**Hand-over after the visit to the coffee kiosk chain**

They want a six-axis tabletop robot arm that pours filter coffee from a kettle into paper cups in front of their guests. Staff pour unevenly and are short at peak hours. They would take 60 a year. They like the idea that guests can see some of the drive at work.

**The job**
- 2 kg at the flange, and 500 mm from shoulder to wrist centre.
- Their motion software is fixed. From waist to flange it expects 300, 150, 300, 450, 450 and 720°/s, and travels of ±240°, ±120°, 160° in all, ±200°, ±120° and ±360°.
- One fill of 0.85 litre shared among three 12 oz cups, 116 mm high, up to about 510 mm from the waist axis. The spout must return within 1 mm.
- The kettle is theirs: 1.2 litre gooseneck, 0.4 kg empty, with a flat bow handle 5 mm thick and 68 mm high. It comes off for washing.
- If the power fails, the kettle stays where it is.
- A gripper may follow: flange to ISO 9409-1-31.5-4-M5, four 4 mm air lines at least as far as the elbow, and four signal wires on the forearm.

**The place**
- At most 260 x 300 mm of counter, bolted from below with M6. At most 25 kg with the empty kettle.
- Steam and the odd splash, behind a guard; IP30.
- The cabinet with 200 V amplifiers is separate, with one power and one signal cable to the arm.
- A technician changes a belt or motor on site and resets the arm from a hand tool case.

**Money**
Build cost under 12,000 dollars, tooling under 20,000 in all.

**Our shop**
We assemble, mill, turn and print in house. Within a day's drive are moulders, sheet metal and laser shops, sand and die foundries, a forge, painters, platers, tube benders and harness makers.

**Design reasoning**

**What the pour asks of the joints**

The worst case is the arm stretched level with a kettle filled to the brim. Kettle, holder and coffee are then 2.08 kg, about 0.18 m beyond the wrist centre. With my link estimates of 4.6, 1.8, 2.1 and 0.9 kg at 0.13, 0.25, 0.41 and 0.52 m from the shoulder, and the kettle at 0.68 m, the shoulder holds about 37 N m. The elbow holds about 15 N m. The wrist bend holds 2.08 x 9.81 x 0.18 = 3.7 N m, and the forearm roll as much when the kettle hangs to one side.

The last cup needs the steepest tilt, 58°. The wrist centre then stands 373 mm out and 167 mm above the shoulder, which is 408 mm of the 500 available.

**Links and folding**

The upper arm is 240 mm and the forearm 260 mm, which gives the 500. The forearm's axis runs straight through the elbow's. An offset elbow would fold further, but it would put the forearm and its wires to one side. Without it, the 160° of travel runs from 25° beyond straight to 135° folded.

The upper arm turns between two shoulder cheeks, the elbow in a fork of the upper arm, and the wrist in a fork of the forearm. Each of these three joints has its reducer on one side and a ball bearing on a hollow trunnion on the other. The waist and both rolls rely on the crossed roller bearing in their reducers.

**Motors beside the joints**

A motor in line with the wrist bend would stand 80 mm out of a forearm that is 73 mm thick. So it lies across the forearm, 62.4 mm behind the bend axis, and drives by belt. All six joints have such a belt stage.

For the flange roll, a motor in the wrist would be simpler. But it is 62 mm long, and would add 2.08 x 9.81 x 0.062 = 1.3 N m to the bend and take live wires to the steamy end. I put it in the forearm too, with a belt, a cross shaft and a mitre pair in grease. No motor wires cross the wrist bend.

Under the shoulder, 60 mm are free between the arm's 71 mm radius and the turntable. A 60 mm motor would fill that, so the shoulder takes a long 40 mm frame of 150 W.

**Reducers that return to the same place**

Planetary gears with 5 arc minutes of play would move the spout 0.7 mm at 0.51 m, from the waist alone, which leaves little of the 1 mm for the other five joints. I use strain wave reducers.

| Joint | Motor | Overall ratio | Rated, N m | Held, N m |
|---|---|---|---|---|
| Waist | 200 W | 102 | 44 | – |
| Shoulder | 150 W | 162 | 52.6 | 37 |
| Elbow | 100 W | 102 | 22.1 | 15 |
| Forearm roll | 50 W | 83 | 6.9 | 3.7 |
| Wrist bend | 40 W | 84 | 6.8 | 3.7 |
| Flange roll | 30 W | 51 | 3.3 | small |

The shoulder's figure is 0.477 N m x 2 x 81 x 0.68. The fastest motor is the wrist bend's: 75 rpm x 83.7 = 6,280 rpm, of 6,500.

Sixteen M4 screws at 6 kN hold the shoulder's output: 16 x 6,000 x 0.15 x 0.0385 = 550 N m by friction, against a peak of 137.

**Holding the kettle**

Two milled 6061 jaws, 11 mm thick, close from the sides on the bow and on the tongue of an adapter. They touch each other only on a pad at the heel and stand 0.8 mm apart elsewhere, so the screws squeeze bow and tongue. Two screws free the kettle for washing.

The flange looks down by 35° on a level kettle. Its roll axis then meets the kettle's axis 41 mm above the base, near the middle of a full kettle's mass, so the roll drive lifts little.

**Stops and power failure**

The motors of shoulder, elbow and wrist bend have spring brakes, as these carry the weight in an upright pour.

At the same three joints a steel pin runs in a milled arc with urethane pads at its ends. At the shoulder's peak torque the pin takes 137 / 0.060 = 2.3 kN, so it is 12 mm thick and has a screwed flange. The waist turns more than once, which a fixed stop can't allow. There a pin drags a loose ring until its lug meets a buffer, about 6° past the 240.

**Castings, prints and sheet at 60 a year**

The tooling limit rules out die casting for eleven large shapes. Milling the base from bar would start from 9 kg (183 mm across, 127 high). So links and large covers are A356 sand castings, treated to T6 and milled only where they mate or run close. They need draft, about 2.5 mm of stock on most milled faces and posts under the screws.

Small covers and decks are printed in ABS and painted, which needs no moulds. Motor plates, cable anchors and the stop ring are laser-cut steel. Reducer pulleys are turned from toothed bar. The bend belt gets a milled copolyester cover, so guests see it run and fingers stay out.

Bought in are motors, reducers, belts, bearings, seals, mitre gears and sockets.

**Wires and hoses through turning joints**

The harness rises through the waist reducer, crosses into the far shoulder cheek and passes the hollow trunnions of shoulder and elbow. It is tied on both sides of each joint that it crosses, at mid-travel, and nothing binds it between, so each strand twists by itself.

The sleeve through the forearm roll has a 10.5 mm bore. Four 4 mm hoses alone make a bundle of 9.7 mm, so the air ends at four unions on the back of the elbow. The gripper's four wires go on, in a stiff nylon tube beside the forearm.

**Putting it together and getting back in**

Build goes from the base outwards: waist drive, shoulder, upper arm, elbow, forearm, wrist. The eight screws of the roll output go in straight through holes in the forearm's throat, which are then plugged. The harnesses are laid next, before the roll motor and the wrist go in. Panel, hatch, covers, plate and kettle come last.

Every motor slides at least 1 mm either way to tension its belt. For zeroing, a 3 mm pin passes through reamed holes in both links at four joints. The forearm roll has a key slot across its seam, and the flange a gauge to the nose cap.

**Check against the brief**

- 2 kg: met for holding, with the torques above. The rated 1.2 litre makes a tool of 1.85 kg; filled to the brim it is 0.08 kg over.
- Reach: met, 500 mm.
- Speeds: met by motor speed at all six joints. The torque left to move 2 kg that fast isn't shown and must be worked out from the motors' curves. A full kettle must move well below these speeds.
- Travels: met joint by joint, but not in every combination. Folded far down, the forearm can reach the base, and in some wrist positions the kettle's holder brushes the nylon tube. The controller must keep out of both; we still have to ask whether their fixed software can. The two rolls have software limits only.
- Three cups from one fill: to be tested, with cold water.
- Return within 1 mm: to be tested.
- Power failure: missed at the forearm roll. The two rolls have no brake, so a kettle held sideways relies on gear friction, and a power cut could tip hot coffee over someone. Before release the forearm roll's motor must get a spring brake like the other three, with room for its wires in the power socket and a longer elbow cover that still clears the upper arm. Both have to be worked out. All 31 pins of the socket are taken, and the brake needs two more. It also makes the motor about 28 mm longer, as on the other 40 mm frames. The cover would then end 80 mm behind the elbow's axis and, at 25° beyond straight, pass the cable post in the upper arm's fork by less than 3 mm. The flange roll can do without: unless the kettle itself tips sideways, its weight pulls in the upright plane of the roll axis and turns nothing. The waist has no brake either. No weight turns it, but how far it coasts from full speed has to be calculated. All joints are still to be tested by cutting the power under a full kettle.
- Kettle off for washing: met, two screws.
- Flange, air and signals: met, with four M5 on a 31.5 mm circle, four 4 mm hoses to the elbow and four wires on the forearm.
- Cables to the cabinet: met, one power and one signal socket.
- Counter space: met, 230 x 270 mm, bolted through four M6 feet.
- Mass: not shown yet. I estimate 22.7 kg of the 25, without the roll's brake; the first arm must be weighed.
- IP30: to be tested. The vent in the front deck is 2 mm wide, 0.5 mm too narrow for the 2.5 mm probe; a 3 mm vent would let it in. IP30 doesn't cover water, so steam and splashes need a trial of their own.
- Service on site: to be tested. The bend belt lies behind tube, guard and cover. The waist's motor and belt come out only from below, with the arm off the counter. The waist and roll belts also loop round the harness, which must be unplugged first. Whether the chain accepts this on site is an open question to them. If the roll encoder loses its count, the fork cover must come off to find the true zero. The harnesses are laid before the roll motor and the wrist go in, so changing a worn one must be tried too.
- Cost: not costed. Quotes must come in before release, against 12,000 dollars for the build and 20,000 for tooling. Sand castings, prints and laser-cut sheet keep tooling low; the six reducers and motors are the price of accuracy.

One change due before release isn't in the model yet: it lacks the forearm roll's brake, the room for its wires and the longer elbow cover.

The weakest spot is harness life. The forearm's wires take 200° either way over 295 mm of free length, so I treat both harnesses as wearing parts and want a life test.

design.py (build123d, millimetres) builds the pieces and their assembly, and ends with product, the parts list, where each made piece names the folder of its shop programs. Part 1 of 5:

FILE: design.py
"""Six-axis tabletop arm, 2 kg and 500 mm, with a pouring kettle."""

import math
from functools import cache

from build123d import *


def polar(r, angle, at=(0, 0)):
    return (at[0] + r * math.cos(math.radians(angle)), at[1] + r * math.sin(math.radians(angle)))


def circle_of(d, count, start=0, at=(0, 0)):
    return [polar(d / 2, start + 360 * k / count, at) for k in range(count)]


# ---------------------------------------------------------------- axes
# Each link is drawn with x along it, z along its hinge (the reducers' side is +z) and its origin on that hinge.
PLATE_TOP = 19
SHOULDER_HEIGHT, UPPER_ARM, FOREARM, WRIST = 280, 240, 260, 67
POSE = {"J1": -76, "J2": -9, "J3": 102.5, "J4": 0, "J5": 36.5, "J6": 0}  # J2, J3 and J5 count forward and down from an upright arm
# With no offset at the elbow the forearm folds to 135, so J3's travel of 160 starts 25 beyond straight
TRAVEL = {"J1": (-240, 240), "J2": (-120, 120), "J3": (-25, 135), "J4": (-200, 200), "J5": (-120, 120), "J6": (-360, 360)}

# ---------------------------------------------------------------- shop sizes
DRAFT, STOCK, SPOT, CAST_PLAY = 1.2, 2.5, 1.5, 1  # on castings: draft, machining stock, depth of a spot face, least gap to a raw face
WALL, GAP = 2.5, 0.3  # printed covers and their play
SHELL, COVER_POST = 3.2, 10  # cast covers: wall, and a post with a deep counterbore
LEAD, SLIP, PRESS = 0.5, 0.04, 0.03  # on fits: lead-in, off the diameter of a pilot, off the hole of a pressed pin
SHEET, PANEL_SHEET, THIN_SHEET = 3.04, 1.9, 1.52
PITCH = {2.5: 0.45, 3: 0.5, 4: 0.7, 5: 0.8, 6: 1, 8: 1.25}
FINE = 1  # the pitch of plugs and air unions
CLEAR = {2.5: 2.9, 3: 3.4, 4: 4.5, 5: 5.5, 6: 6.6, 8: 9}
WASHER, WASHER_SEAT = {3: (7, 0.5), 4: (9, 0.8)}, {3: 7.5, 4: 10}  # captive washers, ISO 10673 N, and their spot faces

# ---------------------------------------------------------------- drives
# Strain wave units: outer ring (d, ring thick, bolt circle, bolts, screw), output (d, bolt circle, holes), length, input shaft (d, bore, reach)
SIZE_25 = dict(d=110, ring=16, circle=102, bolts=12, screw=4, out=85, out_circle=77, out_bolts=16, length=37, shaft=38, bore=29, reach=18.5)
SIZE_17 = dict(d=80, ring=12, circle=74, bolts=12, screw=3, out=60, out_circle=54, out_bolts=12, length=32.5, shaft=25, bore=19, reach=17)
SIZE_14 = dict(d=70, ring=12, circle=64, bolts=8, screw=3, out=50, out_circle=44, out_bolts=8, length=28.5, shaft=20, bore=14, reach=12)
FLAT_14 = dict(d=56, ring=7, circle=49, bolts=8, screw=3, out=36, out_circle=28, out_bolts=6, length=22, shaft=12, bore=0, reach=5.5)
SIZE_11 = dict(d=46, ring=8, circle=39, bolts=6, screw=2.5, out=30, out_circle=14, out_bolts=6, length=18, shaft=6, bore=0, reach=28)
# Servo frames: square, corner radius, pilot, bolt circle, screw, shaft
FRAME_60 = dict(side=60, corner=10, pilot=50, circle=70, screw=4, shaft=11)
FRAME_40 = dict(side=40, corner=7, pilot=30, circle=45, screw=3, shaft=8)
FRAME_28 = dict(side=28, corner=4, pilot=20, circle=31, screw=2.5, shaft=6)
# Servos: frame, length, length of the brake, where the two sockets or leads lie behind the face (none: on the back)
SERVO = {"J1": (FRAME_60, 68, 0, (50, 60)), "J2": (FRAME_40, 107, 28, None), "J3": (FRAME_40, 95, 28, None),
         "J4": (FRAME_40, 54, 0, (35, 43)), "J5": (FRAME_28, 80, 18, (45, 53)), "J6": (FRAME_28, 62, 0, (45, 53))}
LEADED = "J5"  # no finger reaches beside this servo, so it comes with leads in place of sockets
SERVO_SHAFT, ENCODER_CAP, BELT_LINE = 20, 24, 14.5  # belt line: from the servo's face to the middle of the belt
BELT_PITCH, BELT_WIDTH, BELT_BACK, CORD = 3, 6, 1.2, 0.38  # S3M; cord: from the tooth tips to the pitch line
BELT = {"J1": (28, 56, 219), "J2": (28, 56, 351), "J3": (20, 40, 360), "J4": (22, 36, 171), "J5": (20, 54, 240), "J6": (20, 20, 258)}  # teeth, teeth, length
PULLEY_WIDTH, PULLEY_HUB, HUB_WALL, HUB_SCREW, TENSION = 8, 6, 5, -7.5, 1  # tension: how far a servo slides each way
GROOVE_WIDTH, GROOVE_DEPTH, GROOVE_FLANK, GROOVE_TIP = 1.95, 1.11, 1.975, 0.28  # ISO 13050 S3M; flank and tip are radii
KEY, KEY_LENGTH, KEY_AT = {6: (2, 1.2), 8: (3, 1.8), 11: (4, 2.5)}, 12, -3  # DIN 6885 A, by shaft: square, depth in the shaft; its middle from the belt line
REDUCTION = {"J1": 50, "J2": 80, "J3": 50, "J4": 50, "J5": 30, "J6": 50}
BEARING = {"6814": (70, 90, 10), "6810": (50, 65, 7), "6806": (30, 42, 7), "6805": (25, 37, 7), "686": (6, 13, 5)}
# A sleeve keeps the wires off each fast hollow shaft. Its hub is pressed into the link; the roll output's screws clamp that sleeve's flange too
WAIST_SLEEVE, COLLAR = (28, 24, 57), (36, 1.5)  # outside, bore, overhang; diameter, thickness
ROLL_SLEEVE, ROLL_FLANGE = (12.5, 10.5, 77), (49.6, 2)
MITRE_TEETH, MITRE_FACE, MITRE_BACK = 20, 4.5, 20  # module 1


def pitch_radius(teeth):
    return teeth * BELT_PITCH / (2 * math.pi)


def centres(axis):
    """The distance between the two pulleys that the belt's length gives."""
    small, large, length = pitch_radius(BELT[axis][0]), pitch_radius(BELT[axis][1]), BELT[axis][2]
    free = length - math.pi * (small + large)
    return round((free + math.sqrt(free**2 - 8 * (large - small) ** 2)) / 4, 1)


# ---------------------------------------------------------------- stand and base (heights from the counter)
PLATE, PLATE_THICK, FOOT_D, HEAD_SUNK = (230, 270), 6.35, 24, 0.4
FEET = [(i * (PLATE[0] / 2 - 13), j * (PLATE[1] / 2 - 13)) for i in (-1, 1) for j in (-1, 1)]
FOOT_BOLTS = [(i * 135 / 2, j * 135 / 2) for i in (-1, 1) for j in (-1, 1)]
FOOT_PINS = [(0, -95), (0, 95)]
RING_D, RING_TOP, BASE_FLOOR = 210, 32, 24
BASE_R, BASE_BORE, BASE_BOTTOM, BASE_TOP = 84, 160, 30, 157
BASE_SPIGOT, BASE_LIP, FOOT_BAND_D = 178, 44, 183
BASE_SCREWS, BASE_SCREW_SEAT = circle_of(169, 8, 22.5), 23.5
J1_WALL, J1_SEAT, J1_FACE = 116, 123, 95  # bulkhead's underside, reducer's seat, servo's face
J1_SERVO = (centres("J1"), 0)
J1_POSTS, POST_FACE, SHAFT_RELIEF = [(47, -44), (47, 44), (20, -40), (20, 40)], J1_FACE + SHEET, (16, 2)
EARTH_POSTS = {"base": (-20, -44), "inlet": (-42, -46)}
PANEL, PANEL_X, PANEL_Z, WINDOW, WINDOW_Z, JAMB = (94, 76), -68, 101, (76, 44), 92.5, 8
PANEL_SCREWS = [(i * 40, PANEL_Z + j * 33) for i in (-1, 1) for j in (-1, 1)]
POWER_AT, POWER_THREAD, SIGNAL_AT, SIGNAL_THREAD = (-20.5, 99.5), 24, (22.5, 99.5), 20
EARTH_AT, EARTH_NUT, EARTH_WASHER, LUG = (2, 108), 3.2, 0.5, 0.8
AIR_INLETS = [(y, 78.5) for y in (-27, -9, 9, 27)]
HATCH, HATCH_Y, HATCH_Z, COVER_SEAT = (94, 56), 68, 81, 2  # at the back; the board and its cell come out on it
HATCH_SCREWS = [(HATCH_Z + j * 20, i * 41) for i in (-1, 1) for j in (-1, 1)]
BOARD, BOARD_CORNER, BOARD_THICK, SPACER = (64, 46), 2, 1.6, 5
BOARD_PLUGS = {"J1": (-12, -9), "J2": (12, -9), "J3": (0, -18)}
CELL_AT, CELL_HOLDER_HOLE = (0, 4.5), (23.2, -6)  # Keystone 2460, for an AA cell
BOARD_HOLES = [(i * (BOARD[0] / 2 - 4), j * (BOARD[1] / 2 - 4)) for i in (-1, 1) for j in (-1, 1)]

# ---------------------------------------------------------------- shoulder
BARREL_R, NECK, NECK_Y, NECK_R = 71, 51.5, -72, 60
HEEL_NECK = (47, -77)  # the near cheek's neck in front, where the arm's heel swings in until the stop takes it
CHEEK_IN, CHEEK_OUT = 41, 48
TABLE, TABLE_TOP, TABLE_SEAT = -141, -131, -135  # the turntable's faces, and the spot faces of its screws
J2_SEAT, CARRIER_D, CARRIER_IN, CARRIER_PILOT, CARRIER_SCREWS = 32, 134, 22, 116, circle_of(125, 8, 22.5)
J2_SERVO = (-26, -math.sqrt(centres("J2") ** 2 - 26**2))
J2_PLATE_SCREWS = [(1, -95), (1, -113), (-52.5, -125)]
# Cover sections: y, crown, how far the section has gone from a full oval (0) to the base's circle (1)
SHOULDER_ROWS = [(0, 71, 0), (-10, 71, 0), (-20, 71, 0), (-30, 71, 0), (-40, 71, 0), (-50, 72, 0), (-60, 73, 0.05), (-70, 75, 0.15), (-80, 77, 0.3),
                 (-90, 79, 0.45), (-100, 81, 0.6), (-110, 82.5, 0.72), (-120, 83.5, 0.83), (-130, 84, 0.92), (TABLE, BASE_R, 1)]
CROWN_SEAT, RIM_SEAT, CROWN_SLOT = 72, 54, (60, 13, 6.4, (3.5, -80))
NEAR_SHOULDER_SCREWS = {CROWN_SEAT: [(-16, -80), (8, -80), (22, -80), (2, -124)], RIM_SEAT: [(40, -80), (52, -116), (57, -129)]}  # by the height of their seats
FAR_SHOULDER_SCREWS = {RIM_SEAT: [(0, 62), (-50, -112), (56, -126), (55, -29), (-55, -29)]}
CAP_D, CAP_SEAT, CAP_RIM, CAP_TOP = 104, 70, 71, 108
CAP_SCREWS, CAP_POST, CAP_SCREW_SEAT = circle_of(74, 4, 45), 98, 104
DECK = [(90, TABLE_TOP), (48, -100, 20), (16, -100, 12), (-3, -84, 10), (-51, -84, 10), (-90, TABLE_TOP)]
DECK_SCREWS, DECK_SEAT = [(-4, 68), (24, 62), (-28, 62), (-16, -70), (16, -70)], -121  # z, x
ARCH = [(-30, TABLE_TOP), (41, TABLE_TOP), (41, -70, 32), (-30, -70, 32)]
ARCH_PLATE = [(-39, -69, 3), (43, -69, 3), (51, -100, 3), (18, -100, 6), (0, -86, 6), (-39, -86, 3)]
ARCH_SCREWS, ARCH_SHEET = [(-33, -79), (39, -78)], 2
BAND_TOP, RIM_RIBS, COVER_BUTTON, CROWN_POINT = CHEEK_IN - 0.2 - ARCH_SHEET, 150, (23, -59), [(29, -80)]
NEAR_PIP, FAR_PIPS, PIP_D = (0, 64), [(-68, 0), (-63, -128)], 9  # the milling jaws locate the curved covers by them

# ---------------------------------------------------------------- upper arm
ELBOW_R = 51
TRUNK, TRUNK_Z, TRUNK_FACE = [(0, 0, BARREL_R), (104, -4, 34), (102, 4, 28)], (-39, 20.5), 21
NEAR_CHEEK = [(103, 0, 30), (113, -17, 37), (185, -196, -150), (UPPER_ARM, 0, ELBOW_R)]
FAR_CHEEK = [(103, 3, 30), (110, -4, 36), (145, -189.5, -150), (UPPER_ARM, 0, ELBOW_R)]
FORK_IN, FORK_RAW, FORK_OUT, CROTCH = 40, 40.5, 50, 132  # the elbow turns between two milled pads that stand on the raw cheeks
NEAR_COVER_TOP, FAR_COVER_TOP, COVER_EDGE = 75, 70.5, 12
J3_SEAT, J3_BELT = 47, 66
J3_SERVO = (UPPER_ARM - math.sqrt(centres("J3") ** 2 - 14**2), -14)
J3_PLATE_SCREWS = [(133, -6), (133, -22), (108, 13), (110, -41)]
ARM_SCREWS, SLOT_SCREWS, ARM_STUDS = [(140, 9), (140, -38), (93, 13), (96, -42)], [(174, 0), (174, -27), (174, -35)], [(111, 1.5), (111, -29.5)]
FAR_ARM_SCREWS = [(136, -27), (136, 27), (186, -30), (186, 30)]
ARM_SEAT, SLOT_SEAT, FAR_ARM_SEAT = 72, 73.8, -64.5
TRUNK_SEAM, ARM_POINTS, CHEEK_POINT = -6.5, [(113, -40, -8), (113, -40, 0), (113, -43, 8)], (174, -46.7, 45)  # fixing points for a user's hose clamps
ARM_CAP_D, ARM_CAP_SCREWS, ARM_CAP_RISE = 52, circle_of(44, 4, 45), 4

# ---------------------------------------------------------------- elbow
DRUM_R, DRUM_Z, DRUM_STEP, DRUM_SPIGOT, ELBOW_BAND_D = 50, 39, 30, 94, 106
BAND_SCREW = [(0, (DRUM_STEP + DRUM_Z) / 2)]
HUMP_Y, HUMP_R, HUMP_BACK, HUMP_FRONT, HUMP_END, HUMP_BLEND = 45, 29, -3, 33, -52.2, 6
HUMP_FOAM, HUMP_GAP = 8, 5.4  # the band, free and squeezed
ROOT_R, J4_SEAT, J4_LEDGE = 38.5, 62, 9.5
J4_SERVO = (centres("J4"), 0)
J4_PLATE_SCREWS = [(65.5, -5), (65.5, 5)]
LEDGE_Y = 61.5  # the underside of the ledge that takes these screws
ROLL_WALL, ROLL_BEARING, ROLL_TAB, ROLL_DROP = 30.5, 31.5, 69, 10  # drop: the servo goes in so much lower, and is lifted into its belt
HUMP_POINT, NOSE_POINTS = (22, 39), [(51, 40), (51, 140)]  # fixing points: x, angle from the top
HUMP_SCREWS, SIGHT_PLUG = [(-4, -12), (-4, 12)], (53, 2)
AIR_AT, AIR_PITCH, AIR_POCKET, AIR_SEAT = (-22, 9), 13, 28, -38  # the hoses end here, as they can't twist in the roll reducer's bore
AIR_OUTLETS = [(AIR_AT[0] + i * AIR_PITCH / 2, AIR_AT[1] + j * AIR_PITCH / 2) for i in (1, -1) for j in (-1, 1)]

# ---------------------------------------------------------------- forearm and wrist
BEAM_START, BEAM_R, BEAM_NEAR, BEAM_FAR, WRIST_GAP = 132, 34, 36, -37, 30
THROAT = [(204.5, -37), (221.5, -7, 8), (221.5, 7, 8), (204.5, 37)]  # as cored
THROAT_FLOOR, THROAT_SLANT, THROAT_SWING = 219.5, 30, 31.7  # milled to clear the nose: the crown; the walls' angle, and their distance from the bend axis
THROAT_PLUG = (8, 4.5)  # rubber plugs for the driver's holes: diameter, length
J5_SERVO, J6_SERVO = (FOREARM - centres("J5"), 0), (FOREARM - centres("J6"), 0)
SIDE_HOLES = [(x, j * 25) for x in (134, 172, 218) for j in (-1, 1)]
SIDE_SCREWS, SIDE_STANDOFFS = SIDE_HOLES[:-2], SIDE_HOLES[-2:]
J6_PLATE_SCREWS = [(x, j * 24) for x in (150, 172) for j in (-1, 1)]
FORK_COVER_SCREWS, FORK_COVER_TOP = [(x, j * 25.5) for x in (136, 228) for j in (-1, 1)], 61.5
# The fork cover's tail falls to the beam as a cone round the roll axis, so that it rolls past the folded upper arm
FORK_COVER_R, FORK_COVER_START, FORK_TAIL_APEX, FORK_TAIL_ANGLE, FORK_TAIL_BLEND = BEAM_R - 1.5, 141, 53, 36, 3
GUARD, GUARD_AT, GUARD_Z, GUARD_SCREWS, GROMMET_AT = (30, 45), (171, 0), 55, [(163, -16.5), (163, 16.5), (178, 0)], (136, 0)
SIDE_WINDOW, SIDE_WINDOW_AT, PLUG_RIM = (16, 8, 2.5), (205, -20.5), 1.5  # the way out for a hand's own cable, closed by a plug
# A clear cover shuts the bend drive in and leaves it in view. It hangs on two standoffs, which also clamp the side plate
STANDOFF, STANDOFF_STUD, STANDOFF_THREAD = (5.5, 20), 8, 6  # across flats and length; lengths of its male and its female thread
BELT_COVER_WALL, BELT_COVER_PLAY, BELT_COVER_EAR, BELT_COVER_FILLET, BELT_COVER_STEP = 2, 0.5, 12, 4.2, 236  # step: where its rim rises onto the reducer's pad
BELT_COVER_RIM, BELT_COVER_ROOF = BEAM_NEAR + SHEET + BELT_COVER_PLAY, BEAM_NEAR + SHEET + STANDOFF[1]
# Its room goes round these circles: the bend pulley, a waist, a rear screw of the servo, and the lead guard's front post
BELT_NOSE, BELT_WAIST, BELT_CORNER, BELT_HOLLOW = (FOREARM, 0, 28.5), (196, 44, -30), (186, 10.5, 3.5), (*GUARD_SCREWS[2], -6.7)
BEAM_POINTS, BEAM_POINT_SEAT = [(33, x) for x in (177, 223, 247)], -32  # fixing points under the beam: z, x
RIM_POINTS = [(60, 33), (30, 33), (30, -33.5)]  # and on the fork's rims: angle, z
LEAD_TUBE, LEAD_Z, LEAD_TOP, CLIP_ALONG, CLIP_LENGTH, CLIP_FOOT, CLIP_JAW, CLIP_BARB = (6, 4), 52, 68, 0.62, 12, 3.5, 2.2, 0.3
# The tube's loop turns close behind the guard, so that it rolls past the folded upper arm
LEAD_PATH = [(*GROMMET_AT, 32), (*GROMMET_AT, LEAD_Z), (127, -39, LEAD_Z), (182, -28, LEAD_Z), (212, -20, LEAD_TOP), (294, 27, LEAD_TOP), (346, 48, LEAD_TOP)]
LEAD_BENDS = [12, 12, 45, 45, 100]
ROOT_SCREWS, ROOT_SEAT, GUARD_SEAT, FORK_COVER_SEAT = [(88, -23), (88, 23)], 26, 56.5, -51
ROOT_START, ROOT_FLOOR, ROOT_EYE, BEAM_WALL = J4_SEAT + 2.6, 78.5, 32, 6
WRIST_R, WRIST_Z, NOSE_D, NOSE_FACE, NOSE_END, NOSE_SCREWS, J6_SEAT = 38, 29, 60, 44, 55, circle_of(53, 8, 22.5), 36
# The mitre gears run in 60 cm3 of food-grade NLGI 00 grease, two thirds of their room; it goes in below and the air comes out on top
GREASE_PLUGS, GREASE_SEAT, GEAR_FLOOR = {1: [(9, -10)], -1: [(9, 10)]}, 35, -17
SEAL, TRUNNION_SEAL, SHAFT_SEAL = (40, 47, 4), (25, 35, 4), (8, 14, 4)
FLANGE_D, FLANGE_RECESS, FLANGE_CIRCLE = 40, 20, 31.5  # ISO 9409-1-31.5-4-M5
FLANGE_SCREWS, FLANGE_PIN, FLANGE_BACK, FLANGE_FLOOR = circle_of(FLANGE_CIRCLE, 4, 45), (FLANGE_CIRCLE / 2, 0), 52, 58
# Trunnions: bearing, pilot, flange (d, thick), bolt circle, bolts, screw, bore, from the flange to the bearing
TRUNNION = {"J2": ("6814", 92, (112, 4), 102, 6, 4, 60, 8.5), "J3": ("6810", 67, (84, 3), 76, 6, 3, 42, 11.5),
            "J5": ("6805", 39, (54, 3), 47, 4, 3, 10.5, 8)}
# Padded stops: a pin in the far cheek runs in an arc in the link. Radius, the pin's angle, the link's angle at zero, the arc's floor
STOP = {"J2": (60, 270, 90, -29), "J3": (41, 180, 0, -33), "J5": (25.5, 180, 0, -22)}
PIN = {"foot": (6, 14), "J1": (10, 26), "J2": (12, 18.5), "J3": (8, 16), "J5": (6, 14), "flange": (5, 10)}
PAD, PAD_HEIGHT = {"J1": 14, "J2": 14, "J3": 10, "J5": 8}, {"J1": 10, "J2": 10, "J3": 5, "J5": 5}
OVERTRAVEL = {"J1": 1.5, "J2": 1.5, "J3": 1.5, "J5": 0.5}
# J2's pin takes 2.3 kN: its hole bears the shear, and a screwed flange the tilting moment
STOP_FLANGE, STOP_SCREWS = (44, 14, 5), [(-15, 0), (15, 0)]
# The waist turns more than once, so its pin drags the lug of a loose ring against buffers in two ribs of the base
WAIST_PIN_R, STOP_RING, STOP_LUG, GLIDE_RING = 55, (85.6, 98), (14, 77), (94, 12.2)
WAIST_BOSS, BUFFER_R, RIB, RIB_AT, WELL_DRAFT = (20, 18, 10), 73, (20, 40), (-5, 82), 2
WAIST_BUFFERS = [(0, -BUFFER_R), (0, BUFFER_R)]
# Zeroing: with the arm straight up, a gauge pin passes through a reamed hole in each of a joint's two links (radius, angle in the link that turns).
# At J4 a gauge key drops into a slot across the seam; at J6 a gauge spans the flange's pin hole and one in the nose cap
ZERO_PIN, ZERO_DEPTH, ZERO_SLOT = 3, 5, (12, 4, 1.8)
ZERO = {"J1": (75, 180), "J2": (62, 20), "J3": (44.5, 0), "J5": (23.5, 0), "J6": (26.5, 270)}
# Each link that carries 200 V wires has an earth screw
EARTHS, EARTH_BOSS = {"shoulder": (-41, -58), "upper arm": (172, -24), "elbow": (-8, -14), "forearm": (121, 0)}, 3
ANCHOR_WIDTH, ANCHOR_HEEL, ANCHOR_FOOT, ANCHOR_LEG, TIE_SLOT, TIE_SLOT_Z = 10, 4.5, 9, 12, (5, 3), 7
ANCHORS = {"base": (0, -45), "shoulder": (31, -63), "upper arm": (150, 25), "forearm": (145, -12.5)}
BASE_POSTS = [*J1_POSTS, *EARTH_POSTS.values(), ANCHORS["base"]]
# The elbow's bracket holds one bundle on the roll axis and the other beside the elbow's; each tie passes through two closed slots
BRACKET_AT, BRACKET_WIDTH, BRACKET_FOOT, BRACKET_LEG, BRACKET_ARM, BRACKET_HOLES = (-14, 4.5), 16, 9.5, 41, (24, 12), [(0, -4), (0, 4)]
BRACKET_SCREWS = [(BRACKET_AT[0] + y, BRACKET_AT[1]) for _, y in BRACKET_HOLES]
ROLL_TIE, ARM_TIE, TIE_PITCH = (2, 20), (-15, 35), 9  # across and along the leg
POST_AT, POST_LENGTH = (145, 0), 36

# ---------------------------------------------------------------- kettle and bracket (x from the kettle's axis to its spout, y up)
TOOL_ANGLE, FLANGE_AT = 35, (-134, 138)  # the flange looks down by this angle on a level kettle
ADAPTER_D, ADAPTER_SKIRT, ADAPTER_THICK = 45, 8, 5
TONGUE, TONGUE_AT, TONGUE_HOLE = (22, 11, 10), -15.5, 14  # long, wide, thick
JAW_THICK, JAW_SEAT, JAW_SKIN, JAW_BACK, JAW_TOP, JAW_BOTTOM = 11, 7, 2, -157, 123, 42
HANDLE_SCREWS, HEEL_SCREW = [(-100.5, 94), (-100.5, 68)], (-128, 49)
JAW_GAP, HEEL_PAD = 0.8, 11  # the jaws touch each other only on a pad round the heel screw
JAW_POCKETS = [(40, 47, (-134, 79)), (20, 20, (-144, 55)), (12, 24, (-148, 104)), (18, 46, (-86, 81))]  # width, height, middle
HANDLE_THICK, HANDLE_BACK, HANDLE_TOP, HANDLE_BOTTOM, HANDLE_BAR = 5, -111, 118, 50, 8
POT_SHEET, POT_R, POT_TOP_R, POT_HEIGHT, POT_SKIRT, POT_RIM, POT_FLOOR, POT_MOUTH = 0.5, 75, 44, 125, 26, 8, 3, 74
LID_RISE, LID_FLAT, KNOB_D, KNOB_HEIGHT = 20, 7, 17, 31
VENT_D, VENT_R, VENT_ANGLE = 3, 29, 30
HINGE_AT, HINGE_EAR, HINGE_SHOULDER, LEVER_THICK, LID_SWING = (-51, 131), 4.6, (4, 3), 2.7, 50
LEVER_Z = (HANDLE_THICK + HINGE_SHOULDER[1] - LEVER_THICK) / 2
SPOUT = [(50, 54, 14), (66, 55, 13.5), (81, 59, 12.5), (92, 72, 10.5), (98, 91, 8.5), (103, 109, 7), (110, 124, 6), (122, 132, 5), (140, 135, 4)]  # x, y, radius
SPOUT_WALL, BEAK = 0.6, [(126, 142), (143, 130.5), (143, 142)]
POURS = (35, 43, 58)  # the tilts that share a fill of 0.85 l among the three cups
CUP, CUPS = (86, 58, 116), [(-57, -507), (117, -460), (297, -417)]  # rim, foot, height


# ---------------------------------------------------------------- sketches and bodies
CUTS = []  # the machined features of the piece being built; its programs are written from them
ACROSS = {"X": Plane.YZ, "Y": Plane.ZX, "Z": Plane.XY}
CENTRE = ((0, 0),)


def seats(axis, level, way, points):
    """Places on a face across the axis; their z looks out of the face, along the axis (way 1) or against it (-1)."""
    return [ACROSS[axis].location * Pos(u, v, level) * Rot(0 if way > 0 else 180, 0, 0) for u, v in points]


def wrap(circles, grow=0):
    """The face that a taut band shuts in, anticlockwise round circles (x, y, r); a negative r is a hollow."""
    circles = [(Vector(x, y), r + grow) for x, y, r in circles]
    spans = []
    for (a, ra), (b, rb) in zip(circles, circles[1:] + circles[:1]):
        side = (b - a).normalized().rotate(Axis.Z, -math.degrees(math.acos((ra - rb) / (b - a).length)))
        spans.append((a + side * ra, b + side * rb))
    edges = []
    for (p, q), (onward, _) in zip(spans, spans[1:] + spans[:1]):
        edges.append(Edge.make_line(p, q))
        if (onward - q).length > 1e-6:
            edges.append(Edge.make_tangent_arc(q, q - p, onward))
    return Face(Wire(edges))


def outline(corners):
    """A polygon of corners (x, y) or (x, y, radius)."""
    face = Face(Wire.make_polygon([c[:2] for c in corners]))
    for x, y, r in (c for c in corners if len(c) == 3):
        face = face.fillet_2d(r, [face.vertices().sort_by_distance((x, y, 0))[0]])
    return face if face.normal_at().Z > 0 else -face


def disc(d, at=(0, 0)):
    return Pos(*at) * Face(Wire.make_circle(d / 2))


def oblong(w, h, r, at=(0, 0)):
    return outline([(at[0] + i * w / 2, at[1] + j * h / 2, *([r] if r else [])) for i, j in ((-1, -1), (1, -1), (1, 1), (-1, 1))])


def slot(d, a, b):
    return wrap([(*a, d / 2), (*b, d / 2)])


def long_hole(d, at, toward):
    return slot(d, polar(TENSION, toward, at), polar(-TENSION, toward, at))


def discs(d, points):
    return [disc(d, at) for at in points]


def lofted(faces, ruled=False):
    return Solid.make_loft([face.outer_wire() for face in faces], ruled)


def prism(face, start, end, axis="Z", draft=0, edge=0):
    """A face drawn along an axis, narrowing by the draft, with its far edge rounded."""
    plane, way = ACROSS[axis].offset(start), math.copysign(1, end - start)
    if draft:
        solid = Solid.extrude_taper(plane * (face if way > 0 else -face), plane.z_dir * (end - start), draft)
    else:
        solid = Solid.extrude(plane * face, plane.z_dir * (end - start))
    return solid.fillet(edge, solid.faces().sort_by(Axis((0, 0, 0), plane.z_dir * way))[-1].edges()) if edge else solid


def drafted(face, reach, axis="Z", parting=0):
    """A face on the parting, drawn both ways with the foundry's draft."""
    return prism(face, parting, parting + reach, axis, DRAFT) + prism(face, parting, parting - reach, axis, DRAFT)


def with_draft(solid, axis="Z", parting=0):
    """A body whose flat ends and sides lean back from the parting."""
    box = ACROSS[axis].to_local_coords(solid).bounding_box()
    return solid & drafted(oblong(box.size.X + 0.1, box.size.Y + 0.1, 0, (box.center().X, box.center().Y)), 100, axis, parting)


def spun(profile, axis="Z", at=(0, 0)):
    """A body of revolution from corners (r, height) or (r, height, radius)."""
    return ACROSS[axis].location * Pos(*at) * Solid.revolve(Plane.XZ * outline(profile), 360, Axis.Z)


def rod(d, start, end, axis="Z", at=(0, 0)):
    return prism(disc(d, at), start, end, axis)


def rods(d, start, end, points, axis="Z"):
    return [rod(d, start, end, axis, at) for at in points]


def cut(*tools):
    add(list(tools), mode=Mode.SUBTRACT)


# ---------------------------------------------------------------- machined features
def feature(kind, axis, start, end, points, profile=None, **sizes):
    """Notes a feature that is cut from start to end along an axis, and takes its round profile (r, depth) out."""
    way = 1 if start > end else -1
    CUTS.append(dict(kind=kind, axis=axis, way=way, start=start, end=end, points=list(points), **sizes))
    if profile:
        tool = spun([(0, 0), *((r, -depth) for r, depth in profile)])
        cut(*(place * tool for place in seats(axis, start, way, points)))


def drill_point(d):
    return d / 2 / math.tan(math.radians(59))


def skim(axis, start, end, u0, u1, v0, v1):
    """A milled flat."""
    feature("face", axis, start, end, [(u0, v0), (u1, v1)])
    cut(prism(oblong(u1 - u0, v1 - v0, 0, ((u0 + u1) / 2, (v0 + v1) / 2)), start, end, axis))


def bore(axis, start, end, d, points=CENTRE, cored=0, fit=False):
    """A milled round recess, open already to the cored diameter; a fit is bored H7 and has a lead-in."""
    depth, mouth = abs(start - end), [(d / 2 + LEAD, 0), (d / 2, LEAD)] if fit else [(d / 2, 0)]
    feature("bore", axis, start, end, points, [*mouth, (d / 2, depth), (0, depth)], d=d, cored=cored, fit=fit)


def spigot(axis, start, end, d, outside):
    """A round step, milled in from the outside diameter."""
    feature("spigot", axis, start, end, CENTRE, d=d, outside=outside)
    cut(spun([(d / 2 - LEAD, start), (outside / 2, start), (outside / 2, end), (d / 2, end), (d / 2, start + math.copysign(LEAD, end - start))],
             axis))


def back_face(axis, start, end, d, opening, points=CENTRE):
    """A round seat on the hidden side of a wall, cut through the opening in it."""
    feature("back", axis, start, end, points, [(d / 2, 0), (d / 2, abs(start - end)), (0, abs(start - end))], d=d, opening=opening)


def flanks(axis, start, end, w, h):
    """The two inner faces of a fork, h apart, milled from its open end."""
    feature("flanks", axis, start, end, CENTRE, w=w, h=h)
    cut(prism(oblong(w, h, 0), start, end, axis))


def pocket(axis, start, end, w, h, r, at, turn=0):
    feature("pocket", axis, start, end, [at], w=w, h=h, r=r, turn=turn)
    cut(prism(Pos(*at) * Rot(0, 0, turn) * oblong(w, h, r), start, end, axis))


def recess(axis, start, end, side):
    """A pocket of any outline."""
    feature("recess", axis, start, end, CENTRE, side=side)
    cut(prism(side, start, end, axis))


def slanted_pocket(tilt, start, end, w, h, r, at):
    """A pocket along X of the piece as it stands on an angle plate, turned by tilt about Z."""
    feature("pocket", "X", start, end, [at], w=w, h=h, r=r, turn=0, tilt=tilt)
    cut(Rot(0, 0, -tilt) * prism(oblong(w, h, r, at), start, end, "X"))


def countersunk(axis, level, way, d, points):
    feature("cone", axis, level, level - way * d / 2, points, [(d / 2, 0), (0, d / 2)], d=d)


def drilled(axis, start, end, d, points):
    depth = abs(start - end)
    feature("drill", axis, start, end, points, [(d / 2, 0), (d / 2, depth), (0, depth + drill_point(d))], d=d)


def sunk(axis, start, end, d, points):
    """A flat-bottomed counterbore or spot face."""
    feature("sink", axis, start, end, points, [(d / 2, 0), (d / 2, abs(start - end)), (0, abs(start - end))], d=d)


def tapped(axis, start, end, size, points, fine=False):
    """A metric thread from start to end; the core hole goes two pitches further."""
    pitch = FINE if fine else PITCH[size]
    depth, core = abs(start - end), round(size - pitch + 0.001, 2 if size < 3 else 1)
    hole = depth + 2 * pitch
    feature("tap", axis, start, end, points, [(size / 2, 0), (size / 2, depth), (core / 2, depth), (core / 2, hole), (0, hole + drill_point(core))],
            d=size, core=core, hole=hole, pitch=pitch, fine=fine)


def reamed(axis, start, end, d, points):
    """A reamed hole; the drilled hole goes 1 further."""
    depth, core = abs(start - end), round(d - 0.2, 1)
    feature("ream", axis, start, end, points, [(d / 2, 0), (d / 2, depth), (core / 2, depth), (core / 2, depth + 1),
                                               (0, depth + 1 + drill_point(core))], d=d, core=core, hole=depth + 1)


def fixing_points(places):
    """M3 threads square to a cast face; set screws close them."""
    depth, core = 6.5, 3 - PITCH[3]
    hole = depth + 2 * PITCH[3]
    CUTS.append(dict(kind="points", places=places, d=3, core=core, depth=depth, hole=hole))
    cut(*(place * spun([(0, 1.5), (1.5, 1.5), (1.5, -depth), (core / 2, -depth), (core / 2, -hole), (0, -hole - drill_point(core))]) for place in places))


def turned(*corners):
    """A turned body from corners (diameter, z) or (diameter, z, chamfer)."""
    profile = []
    for before, corner, after in zip(corners[-1:] + corners[:-1], corners, corners[1:] + corners[:1]):
        here = Vector(corner[0] / 2, corner[1])
        ends = [here + (Vector(c[0] / 2, c[1]) - here).normalized() * corner[2] for c in (before, after)] if len(corner) == 3 else [here]
        profile += [(round(p.X, 4), round(p.Y, 4)) for p in ends]
    CUTS.append(dict(kind="turn", profile=profile))
    add(spun(profile))


def blank(face, thickness, *openings):
    """A laser-cut blank."""
    flat = face.cut(*openings).face() if openings else face
    CUTS.append(dict(kind="laser", flat=flat, thickness=thickness))
    extrude(flat, thickness, dir=(0, 0, 1))


# ---------------------------------------------------------------- seats that the joints share
def ring_holes(unit):
    return circle_of(unit["circle"], unit["bolts"], 180 / unit["bolts"])


def output_holes(unit):
    return circle_of(unit["out_circle"], unit["out_bolts"], 180 / unit["out_bolts"])


def trunnion_holes(axis):
    circle, bolts = TRUNNION[axis][3:5]
    return circle_of(circle, bolts, 0 if axis == "J2" else 180 / bolts)


def trunnion_seat(axis, face, inside, x=0):
    """The pilot bore and tapped holes for a trunnion in a far cheek, and the holes of the stop pin and the zero gauge."""
    pilot, screw = TRUNNION[axis][1], TRUNNION[axis][5]
    bore("Z", face, inside + 0.5, pilot, [(x, 0)], cored=0 if x else pilot - 2 * STOCK, fit=True)
    tapped("Z", face, inside + 1.5, screw, [(x + u, v) for u, v in trunnion_holes(axis)])
    reamed("Z", face, inside + 1.5, PIN[axis][0] - PRESS * (axis != "J2"), [stop_pin(axis, (x, 0))])
    reamed("Z", face, inside + 1, ZERO_PIN, [zero_hole(axis, STOP[axis][2], (x, 0))])


def zero_hole(axis, turn=0, at=(0, 0)):
    return polar(ZERO[axis][0], ZERO[axis][1] + turn, at)


def stop_pin(axis, at=(0, 0)):
    return polar(*STOP[axis][:2], at)


def stop_arc(axis):
    """The centres of a stop's two pads, and the middle of the arc between them."""
    r, pin, zero, _ = STOP[axis]
    beyond = OVERTRAVEL[axis] + math.degrees((PIN[axis][0] + PAD[axis]) / 2 / r)
    first, last = pin - zero + TRAVEL[axis][0] - beyond, pin - zero + TRAVEL[axis][1] + beyond
    return [polar(r, angle) for angle in (first, (first + last) / 2, last)]


def stop_groove(axis, face):
    (r, *_, floor), (first, middle, last) = STOP[axis], (Vector(at) for at in stop_arc(axis))
    outer, inner = 1 + PAD[axis] / 2 / r, 1 - PAD[axis] / 2 / r
    side = Face(Wire([Edge.make_three_point_arc(first * outer, middle * outer, last * outer),
                      Edge.make_tangent_arc(last * outer, last.rotate(Axis.Z, 90), last * inner),
                      Edge.make_three_point_arc(last * inner, middle * inner, first * inner),
                      Edge.make_tangent_arc(first * inner, first.rotate(Axis.Z, -90), first * outer)]))
    feature("groove", "Z", face, floor, stop_arc(axis), side=side, w=PAD[axis])
    cut(prism(side, face, floor))
    reamed("Z", face, face + ZERO_DEPTH, ZERO_PIN, [zero_hole(axis)])


J1_OUT = J1_SEAT + SIZE_25["length"] - PLATE_TOP - SHOULDER_HEIGHT  # the output faces, each in the link that it turns
J2_OUT = J2_SEAT + SIZE_25["ring"] - SIZE_25["length"]
J3_OUT = J3_SEAT + SIZE_17["ring"] - SIZE_17["length"]
J4_OUT = J4_SEAT + SIZE_14["length"]
J5_OUT = BEAM_NEAR + FLAT_14["ring"] - FLAT_14["length"]
J6_OUT = J6_SEAT + SIZE_11["length"]
J2_WEB, J3_WEB, J4_WEB, J5_WEB = J2_OUT - 7, J3_OUT - 5, J4_OUT + ROLL_FLANGE[1] + 7, J5_OUT - 7  # the cast faces behind them
J1_BOLTS = [at for at in output_holes(SIZE_25) if abs(at[0]) < 25]  # the cheeks keep the spot facer from the others
J3_BOLTS = [at for at in output_holes(SIZE_17) if at[1] < 15]  # the roll servo lies over the other four
POINTS = {"upper arm": [Pos(*at) * Rot(90, 0, 0) for at in ARM_POINTS],
          "elbow": [Pos(x, y, 0) * Rot(angle - 90, 0, 0) * Pos(0, 0, r)
                    for (x, angle), y, r in [(HUMP_POINT, HUMP_Y, HUMP_R), *((at, 0, ROOT_R - 0.3) for at in NOSE_POINTS)]],
          "forearm": [Pos(FOREARM, 0, z) * Rot(0, 0, angle) * Pos(BEAM_R - 1, 0) * Rot(0, 90, 0) for angle, z in RIM_POINTS]}
CHEEK_STUD = Pos(*CHEEK_POINT) * Rot(90, 0, 0)


# ---------------------------------------------------------------- stand and base
def make_mounting_plate():
    with BuildPart() as part:
        blank(oblong(*PLATE, 12), PLATE_THICK, *discs(CLEAR[8], FOOT_BOLTS), disc(PIN["foot"][0] + GAP, FOOT_PINS[0]),
              long_hole(PIN["foot"][0] + GAP, FOOT_PINS[1], 90))
        drilled("Z", PLATE_THICK, -0.5, CLEAR[6], FEET)
        countersunk("Z", PLATE_THICK, 1, HEADS["ISO10642"][6][0] + 2 * HEAD_SUNK, FEET)
    return part.part


def make_foot():
    height = PLATE_TOP - PLATE_THICK
    with BuildPart() as part:
        turned((0, 0), (FOOT_D, 0, LEAD), (FOOT_D, height, LEAD), (0, height))
        tapped("Z", height, -2, 6, CENTRE)  # its lower half takes the bolt of the counter's frame
    return part.part


def make_foot_ring():
    with BuildPart() as part:
        turned((0, PLATE_TOP), (RING_D, PLATE_TOP, LEAD), (RING_D, RING_TOP, 1), (BASE_SPIGOT, RING_TOP, LEAD), (BASE_SPIGOT, BASE_BOTTOM),
               (BASE_BORE, BASE_BOTTOM, LEAD), (BASE_BORE, BASE_FLOOR), (0, BASE_FLOOR))
        tapped("Z", PLATE_TOP, RING_TOP + 2.5, 8, FOOT_BOLTS)
        reamed("Z", PLATE_TOP, PLATE_TOP + 8.5, PIN["foot"][0] - PRESS, FOOT_PINS)
        drilled("Z", PLATE_TOP, BASE_BOTTOM + 0.5, CLEAR[4], BASE_SCREWS)
        sunk("Z", PLATE_TOP, BASE_SCREW_SEAT, 7.5, BASE_SCREWS)
    return part.part


def make_foot_band():
    top = BASE_LIP - 0.2
    with BuildPart() as part:
        turned((BASE_SPIGOT + 0.1, RING_TOP, 0.3), (FOOT_BAND_D, RING_TOP, 0.3), (FOOT_BAND_D, top, 0.3), (BASE_SPIGOT + 0.1, top, 0.3))
    return part.part


def base_skin():
    """The bell with the well for the waist reducer, and the two ribs of the waist's stop."""
    low, top, lip, inner = BASE_BOTTOM - STOCK, BASE_TOP + STOCK, FOOT_BAND_D / 2, BASE_BORE / 2
    bell = spun([(0, low), (lip + 0.5, low), (lip, BASE_LIP + 4, 2), (BASE_R + 1.8, BASE_LIP + 6, 3), (BASE_R - 0.3, top), (0, top)])
    well = disc(2 * inner - 1) & oblong(200, 200, 0, (PANEL_X + 106.5, 0))
    ribs = [prism(oblong(*RIB, 4, (RIB_AT[0], side * RIB_AT[1])), J1_SEAT, top, draft=WELL_DRAFT) & rod(BASE_BORE + 4, low, top) for side in (1, -1)]
    return bell - prism(well.face(), top, J1_SEAT + STOCK, draft=WELL_DRAFT, edge=3) + ribs


def base_room():
    low, inner = BASE_BOTTOM - STOCK, BASE_BORE / 2
    room = spun([(0, low), (inner, low), (inner, J1_FACE + 5), (inner - 1, J1_WALL, 3), (0, J1_WALL)])
    frame = prism(oblong(130, 70, 0, (0, WINDOW_Z)), -90, PANEL_X + JAMB, "X") - prism(oblong(*WINDOW, 6, (0, WINDOW_Z)), -90, 0, "X")
    jambs = [prism(oblong(74, 30, 0, (HATCH_Z + 4, side * 51)), 90, HATCH_Y - JAMB, "Y") for side in (1, -1)]
    return room - frame - jambs - rods(12, POST_FACE - SPOT, J1_WALL + 1, BASE_POSTS)


def make_base():
    with BuildPart() as part:
        add(base_skin())
        cut(base_room())
        skim("Z", BASE_BOTTOM - STOCK, BASE_BOTTOM, -95, 95, -95, 95)
        spigot("Z", BASE_BOTTOM, BASE_LIP, BASE_SPIGOT - 2 * SLIP, RING_D + 1)
        bore("Z", POST_FACE - SPOT, POST_FACE, 23, BASE_POSTS)
        tapped("Z", POST_FACE, POST_FACE + 9, 4, BASE_POSTS[:-1])
        tapped("Z", POST_FACE, POST_FACE + 7, 3, BASE_POSTS[-1:])
        sunk("Z", J1_WALL, J1_WALL + SHAFT_RELIEF[1], SHAFT_RELIEF[0], [J1_SERVO])  # over the end of the servo's shaft
        tapped("Z", BASE_BOTTOM, BASE_BOTTOM + 11, 4, BASE_SCREWS)
        skim("Z", BASE_TOP + STOCK, BASE_TOP, -88, 88, -88, 88)
        bore("Z", J1_SEAT + STOCK, J1_SEAT, SIZE_25["d"], fit=True)
        bore("Z", J1_SEAT, J1_WALL - 0.5, 62)
        bore("Z", BASE_TOP, BASE_TOP - PAD_HEIGHT["J1"], PAD["J1"], WAIST_BUFFERS)
        reamed("Z", BASE_TOP, BASE_TOP - ZERO_DEPTH, ZERO_PIN, [zero_hole("J1")])
        tapped("Z", J1_SEAT, J1_WALL - 1.5, 4, ring_holes(SIZE_25))
        pocket("X", -BASE_R - 2, PANEL_X, PANEL[0] + 2, PANEL[1] + 2, 9, (0, PANEL_Z))
        tapped("X", PANEL_X, PANEL_X + JAMB + 3, 4, PANEL_SCREWS)
        pocket("Y", BASE_R + 2, HATCH_Y, HATCH[1] + 2, HATCH[0] + 2, 9, (HATCH_Z, 0))
        tapped("Y", HATCH_Y, HATCH_Y - JAMB - 1, 3, HATCH_SCREWS)
    return part.part

def make_connector_panel():
    with BuildPart() as part:
        blank(oblong(*PANEL, 8, (0, PANEL_Z)), PANEL_SHEET, *discs(CLEAR[4], PANEL_SCREWS + [EARTH_AT]),
              disc(POWER_THREAD + 0.5, POWER_AT), disc(SIGNAL_THREAD + 0.5, SIGNAL_AT), *discs(8.5, AIR_INLETS))
    return part.part


def make_panel_bezel():
    back = PANEL_X - PANEL_SHEET
    with BuildPart() as part:
        add(prism(oblong(*PANEL, 8, (0, PANEL_Z)), back, -90, "X") & rod(2 * BASE_R + 3.6, 0, BASE_TOP))
        cut(prism(oblong(WINDOW[0], WINDOW[1] + 4, 9, (0, WINDOW_Z + 1)), back, -90, "X"))
        cut(*rods(CLEAR[4], back, -90, PANEL_SCREWS, "X"), *rods(7.6, back - COVER_SEAT, -90, PANEL_SCREWS, "X"))
    return part.part


def make_battery_hatch():
    with BuildPart() as part:
        add(prism(oblong(*HATCH[::-1], 8, (HATCH_Z, 0)), HATCH_Y, 90, "Y") & rod(2 * BASE_R + 2.4, 0, BASE_TOP))
        cut(*rods(CLEAR[3], HATCH_Y, 90, HATCH_SCREWS, "Y"), *rods(6.2, HATCH_Y + COVER_SEAT, 90, HATCH_SCREWS, "Y"))
        cut(*rods(4, HATCH_Y, HATCH_Y + 6, [(HATCH_Z + y, x) for x, y in BOARD_HOLES], "Y"))
    return part.part


def make_interface_board():
    with BuildPart() as part:
        extrude(oblong(*BOARD, BOARD_CORNER), BOARD_THICK)
        cut(*rods(3.2, 0, BOARD_THICK, BOARD_HOLES))
        cut(*(Pos(*CELL_AT) * Rot(0, 0, turn) * rod(2.6, 0, BOARD_THICK, at=CELL_HOLDER_HOLE) for turn in (0, 180)))
    return part.part


# ---------------------------------------------------------------- shoulder
@cache
def shoulder_side(way):
    """The outline of the near cheek (way 1) or the far one (-1)."""
    foot, (front, front_y) = math.sqrt(BASE_R**2 - CHEEK_OUT**2), HEEL_NECK if way > 0 else (NECK, NECK_Y)
    return wrap([(foot, TABLE, 0), (front + NECK_R, front_y, -NECK_R), (0, 0, BARREL_R), (-NECK - NECK_R, NECK_Y, -NECK_R), (-foot, TABLE, 0)])


def shoulder_skin():
    """Two cheeks on a turntable; the near one has a pad for the reducer's carrier."""
    reach = CHEEK_OUT + STOCK
    cheeks = [prism(shoulder_side(way), way * CHEEK_IN, way * reach, draft=DRAFT) for way in (1, -1)]
    table = rod(2 * BASE_R, TABLE - 5, TABLE_TOP + 5, "Y") & drafted(outline([(-90, TABLE - STOCK), (90, TABLE - STOCK), (90, TABLE_TOP + 2), (-90, TABLE_TOP + 2)]), reach)
    return table + cheeks + [carrier_pad(), waist_boss()]


def waist_boss():
    wide, long, high = WAIST_BOSS
    return prism(oblong(wide, long, 5, (0, -WAIST_PIN_R - 1.5)), TABLE_TOP - 1, TABLE_TOP + high, "Y")


def carrier_pad():
    return rod(CARRIER_D + 4, CHEEK_IN - SPOT, CHEEK_IN + 1)


def between_cheeks():
    return prism(outline([(-100, TABLE_TOP), (100, TABLE_TOP), (100, 90, 60), (-100, 90, 60)]), -CHEEK_IN, CHEEK_IN) - [carrier_pad(), waist_boss()]


def shoulder_room():
    reach = CHEEK_OUT + STOCK
    servo = oblong(43, 43, 8, J2_SERVO)
    return between_cheeks() + [prism(servo, -reach, reach), prism(outline(ARCH), -reach, 0), rod(CARRIER_PILOT - 2 * STOCK, 0, reach),
                               rod(TRUNNION["J2"][1] - 2 * STOCK, -reach, 0)]


def make_shoulder():
    with BuildPart() as part:
        add(shoulder_skin())
        cut(shoulder_room())
        skim("Z", CHEEK_OUT + STOCK, CHEEK_OUT, -74, 74, TABLE - 4, 74)
        bore("Z", CHEEK_OUT, CHEEK_IN - SPOT - 0.5, CARRIER_PILOT, cored=CARRIER_PILOT - 2 * STOCK, fit=True)
        back_face("Z", CHEEK_IN, CHEEK_IN - SPOT, 2 * BARREL_R + 3, CARRIER_PILOT)
        drilled("Z", CHEEK_OUT, CHEEK_IN - 0.5, CLEAR[4], CARRIER_SCREWS)
        tapped("Z", CHEEK_OUT, CHEEK_IN - 1, 3, J2_PLATE_SCREWS + sum(NEAR_SHOULDER_SCREWS.values(), []))
        skim("Z", -CHEEK_OUT - STOCK, -CHEEK_OUT, -74, 74, TABLE - 4, 74)
        trunnion_seat("J2", -CHEEK_OUT, -CHEEK_IN)
        tapped("Z", -CHEEK_OUT, -CHEEK_IN + 1, 3, [ANCHORS["shoulder"], *ARCH_SCREWS, *((-x, y) for x, y in FAR_SHOULDER_SCREWS[RIM_SEAT])])
        tapped("Z", -CHEEK_OUT, -CHEEK_IN + 1.5, 4, [EARTHS["shoulder"], *((x, y - STOP["J2"][0]) for x, y in STOP_SCREWS)])
        skim("Y", TABLE - STOCK, TABLE, -50, 50, -86, 86)
        bore("Y", TABLE, J1_OUT, SIZE_25["out"], fit=True)
        bore("Y", J1_OUT, J1_OUT + COLLAR[1] + 0.1, COLLAR[0] + 0.2)
        bore("Y", J1_OUT + COLLAR[1] + 0.1, TABLE_TOP + 0.5, WAIST_SLEEVE[0], fit=True)
        drilled("Y", J1_OUT, TABLE_TOP + 0.5, CLEAR[4], J1_BOLTS)
        sunk("Y", TABLE_TOP, TABLE_SEAT, WASHER_SEAT[4], J1_BOLTS)
        reamed("Y", TABLE, TABLE_TOP + WAIST_BOSS[2] + 1.5, PIN["J1"][0] - PRESS, [(0, -WAIST_PIN_R)])
        reamed("Y", TABLE, TABLE_TOP + 1, ZERO_PIN, [zero_hole("J1")[::-1]])
        tapped("Y", TABLE, TABLE_TOP + 1, 3, DECK_SCREWS)
    return part.part


def make_reducer_carrier():
    with BuildPart() as part:
        turned((SIZE_25["out"] + 3, CARRIER_IN, LEAD), (CARRIER_D + 2, CARRIER_IN, 0.3), (CARRIER_D + 2, CARRIER_IN + 2), (CARRIER_D, CARRIER_IN + 2),
               (CARRIER_D, CHEEK_IN, LEAD),
               (CARRIER_PILOT - 2 * SLIP, CHEEK_IN), (CARRIER_PILOT - 2 * SLIP, CHEEK_IN + 4, LEAD), (SIZE_25["d"], CHEEK_IN + 4, LEAD),
               (SIZE_25["d"], J2_SEAT), (SIZE_25["out"] + 3, J2_SEAT, LEAD))
        tapped("Z", CARRIER_IN, J2_SEAT + 1.5, 4, ring_holes(SIZE_25))
        tapped("Z", CARRIER_IN, CHEEK_IN + 1.5, 4, CARRIER_SCREWS)
    return part.part


def make_shoulder_band():
    with BuildPart() as part:
        turned((CARRIER_D + 2.2, CARRIER_IN), (2 * BARREL_R + 1, CARRIER_IN, LEAD), (2 * BARREL_R + 1, BAND_TOP, LEAD), (CARRIER_D + 0.1, BAND_TOP, 0.3),
               (CARRIER_D + 0.1, CARRIER_IN + 2), (CARRIER_D + 2.2, CARRIER_IN + 2))
    return part.part


def make_band_rim():
    """The ribbed ring between the band and the near cheek."""
    with BuildPart() as part:
        blank(toothed(RIM_RIBS), ARCH_SHEET, disc(CARRIER_D + GAP))
    return part.part


@cache
def shoulder_crown(way, wall, n):
    """The swell of a shoulder cover: a dome round the joint that flows through the neck into the base's cylinder; n is 2 on an ellipse, more if fuller."""
    r, rim, turns = BARREL_R - 1.2 * wall, CHEEK_OUT - STOCK - bool(wall), [k * math.pi / 16 for k in range(-8, 9)]
    oval = [(math.sin(t) * full, math.cos(t) * full) for t in turns for full in [(abs(math.sin(t)) ** n + abs(math.cos(t)) ** n) ** (-1 / n)]]
    sections = []
    for half, y in (polar(r, angle) for angle in (87, 80, 72, 64, 56, 48, 40, 32, 24, 16, 8)):
        high = SHOULDER_ROWS[0][1] - rim - wall
        sections.append([(half * u, y, rim + high * max(1 - (math.hypot(half * u, y) / r) ** n - 1e-9, 0) ** (1 / n)) for u, _ in oval])
    for y, crown, roundness in SHOULDER_ROWS:
        row = (shoulder_side(way) & oblong(200, 0.002, 0, (0, y))).bounding_box()
        middle, half, high = row.center().X, row.size.X / 2 - (1.2 + 0.2 * roundness) * wall, crown - rim - wall
        half += 0.6 * STOCK * roundness
        arc = 2 * math.atan(high / half)
        circle = [(math.sin(arc * math.sin(t)) / math.sin(arc), (math.cos(arc * math.sin(t)) - math.cos(arc)) / (1 - math.cos(arc))) for t in turns]
        sections.append([(middle + half * (u + (p - u) * roundness), y - bool(wall) * (y == TABLE), rim + high * (v + (q - v) * roundness))
                         for (u, v), (p, q) in zip(oval, circle)])
    lean = math.tan(math.radians(DRAFT + 0.3)) / NECK  # the foundry's draft
    sections = [[(x * (1 - lean * (z - rim)), y - lean * (z - rim) * max(y, -NECK), z) for x, y, z in points] for points in sections]
    return Solid.make_loft([Wire([Edge.make_spline([Vector(p) for p in points], parameters=list(range(17))), Edge.make_line(points[-1], points[0])])
                            for points in sections])


def cover_screws(rim, seat, top, points):
    """Sunk seats for M3 screws in a cast cover's posts."""
    sunk("Z", top, seat, 6.2, points)
    drilled("Z", rim, seat + math.copysign(0.5, seat), CLEAR[3], points)


def shoulder_posts(screws):
    return rods(COVER_POST, CHEEK_IN, 100, sum(screws.values(), []))


def near_shoulder_shell():
    """Skin and room; a seat with four posts takes the cap, and a pad the sunk row of screws."""
    w, h, r, at = CROWN_SLOT
    seat = prism(disc(CAP_D + 2), CAP_SEAT - 5, CAP_SEAT, draft=WELL_DRAFT)
    skin = shoulder_crown(1, 0, 4) - spun([(0, CAP_SEAT), (CAP_D / 2 + 0.5, CAP_SEAT), (CAP_D / 2 + 2, CAP_SEAT + 5), (0, CAP_SEAT + 5)]) + seat
    skin += [prism(face, CAP_SEAT, CAP_POST + STOCK, draft=DRAFT) for face in discs(COVER_POST, CAP_SCREWS)]
    skin += prism(disc(6, COVER_BUTTON), CROWN_SEAT - 1, CROWN_SEAT + 2, draft=WELL_DRAFT, edge=1)
    skin += prism(disc(PIP_D, NEAR_PIP), RIM_SEAT, CAP_SEAT - 2, draft=WELL_DRAFT, edge=2)
    pads = [prism(oblong(w + 2 * SHELL, h + 2 * SHELL, r + SHELL, at), CROWN_SEAT - WALL, 100), rod(CAP_D + 8, CAP_SEAT - SHELL, 100)]
    return skin, shoulder_crown(1, SHELL, 4) - [*pads, *shoulder_posts(NEAR_SHOULDER_SCREWS)]


def far_shoulder_shell():
    pips = [prism(face, CHEEK_OUT - STOCK, RIM_SEAT + 2, draft=WELL_DRAFT, edge=2) for face in discs(PIP_D, FAR_PIPS)]
    return shoulder_crown(-1, 0, 2.2) + pips, shoulder_crown(-1, SHELL, 2.2) - shoulder_posts(FAR_SHOULDER_SCREWS)


def cast_cover(shell, rim):
    """A cored shell with its rim milled flat."""
    (skin, room), box = shell, shell[0].bounding_box()
    add(skin)
    cut(room)
    skim("Z", rim - math.copysign(STOCK + 0.5, rim), rim, *(round(v) for v in (box.min.X - 2, box.max.X + 2, box.min.Y - 2, box.max.Y + 2)))


def make_near_shoulder_cover():
    with BuildPart() as part:
        cast_cover(near_shoulder_shell(), CHEEK_OUT)
        for seat, points in NEAR_SHOULDER_SCREWS.items():
            cover_screws(CHEEK_OUT, seat, BASE_R, points)
        pocket("Z", CROWN_SEAT + 7, CROWN_SEAT, *CROWN_SLOT)
        tapped("Z", CROWN_SEAT, CROWN_SEAT - 4.5, 3, CROWN_POINT)
        skim("Z", CAP_POST + STOCK, CAP_POST, -33, 33, -33, 33)
        bore("Z", CAP_SEAT, CAP_SEAT - SHELL - 0.5, 62)
        tapped("Z", CAP_POST, CAP_POST - 7, 3, CAP_SCREWS)
    return part.part


def make_far_shoulder_cover():
    with BuildPart() as part:
        cast_cover(far_shoulder_shell(), CHEEK_OUT)
        cover_screws(CHEEK_OUT, RIM_SEAT, CROWN_SEAT, FAR_SHOULDER_SCREWS[RIM_SEAT])
    return part.part


def make_shoulder_cap():
    r = CAP_D / 2
    with BuildPart() as part:
        add(spun([(0, CAP_RIM), (r, CAP_RIM), (r - 3, CAP_TOP, 9), (29, CAP_TOP), (27.5, CAP_TOP - 1.2), (0, CAP_TOP - 1.2)]))
        cut(spun([(0, CAP_RIM), (r - WALL, CAP_RIM), (r - 2.7 - WALL, CAP_TOP - 3.5, 6), (0, CAP_TOP - 3.5)]))
        add(rods(9, CAP_POST, CAP_TOP - 2, CAP_SCREWS))
        cut(*rods(CLEAR[3], CAP_POST, CAP_TOP, CAP_SCREWS), *rods(6.4, CAP_SCREW_SEAT, CAP_TOP + 1, CAP_SCREWS))
    return part.part


def deck(way):
    """Half of the hood over the shoulder's servo; each half draws out from under the arm."""
    side, seam = CHEEK_IN - CAST_PLAY, J2_SERVO[0]
    inner = [(x - math.copysign(1.8, x - seam), y - WALL, *r) for x, y, *r in DECK]
    add(prism(outline(DECK), -side, side) & rod(2 * BASE_R, TABLE, 0, "Y"))
    cut((prism(outline(inner), -side + WALL, side - WALL) & rod(2 * (BASE_R - WALL), TABLE, 0, "Y")) - rods(9, TABLE, 0, DECK_SCREWS, "Y"))
    cut(prism((outline(inner) & oblong(90, 100, 0, (-3, -100))).face(), -CHEEK_IN, CHEEK_IN))
    cut(*rods(CLEAR[3], TABLE, DECK_SEAT, DECK_SCREWS, "Y"), *rods(6.2, DECK_SEAT, 0, DECK_SCREWS, "Y"))
    split(bisect_by=Plane((seam + way * GAP, 0, 0), z_dir=(way, 0, 0)))


def make_front_deck():
    with BuildPart() as part:
        deck(1)
        cut(prism(slot(2, (4, 61), (15, 61)), -116, -100, "Y"))  # vent; it keeps a 2.5 probe out
    return part.part


def make_rear_deck():
    with BuildPart() as part:
        deck(-1)
    return part.part


def make_arch_plate():
    """Keeps fingers and splashes from the wires in the far cheek."""
    with BuildPart() as part:
        blank(outline(ARCH_PLATE), ARCH_SHEET, *discs(CLEAR[3], ARCH_SCREWS))
    return part.part
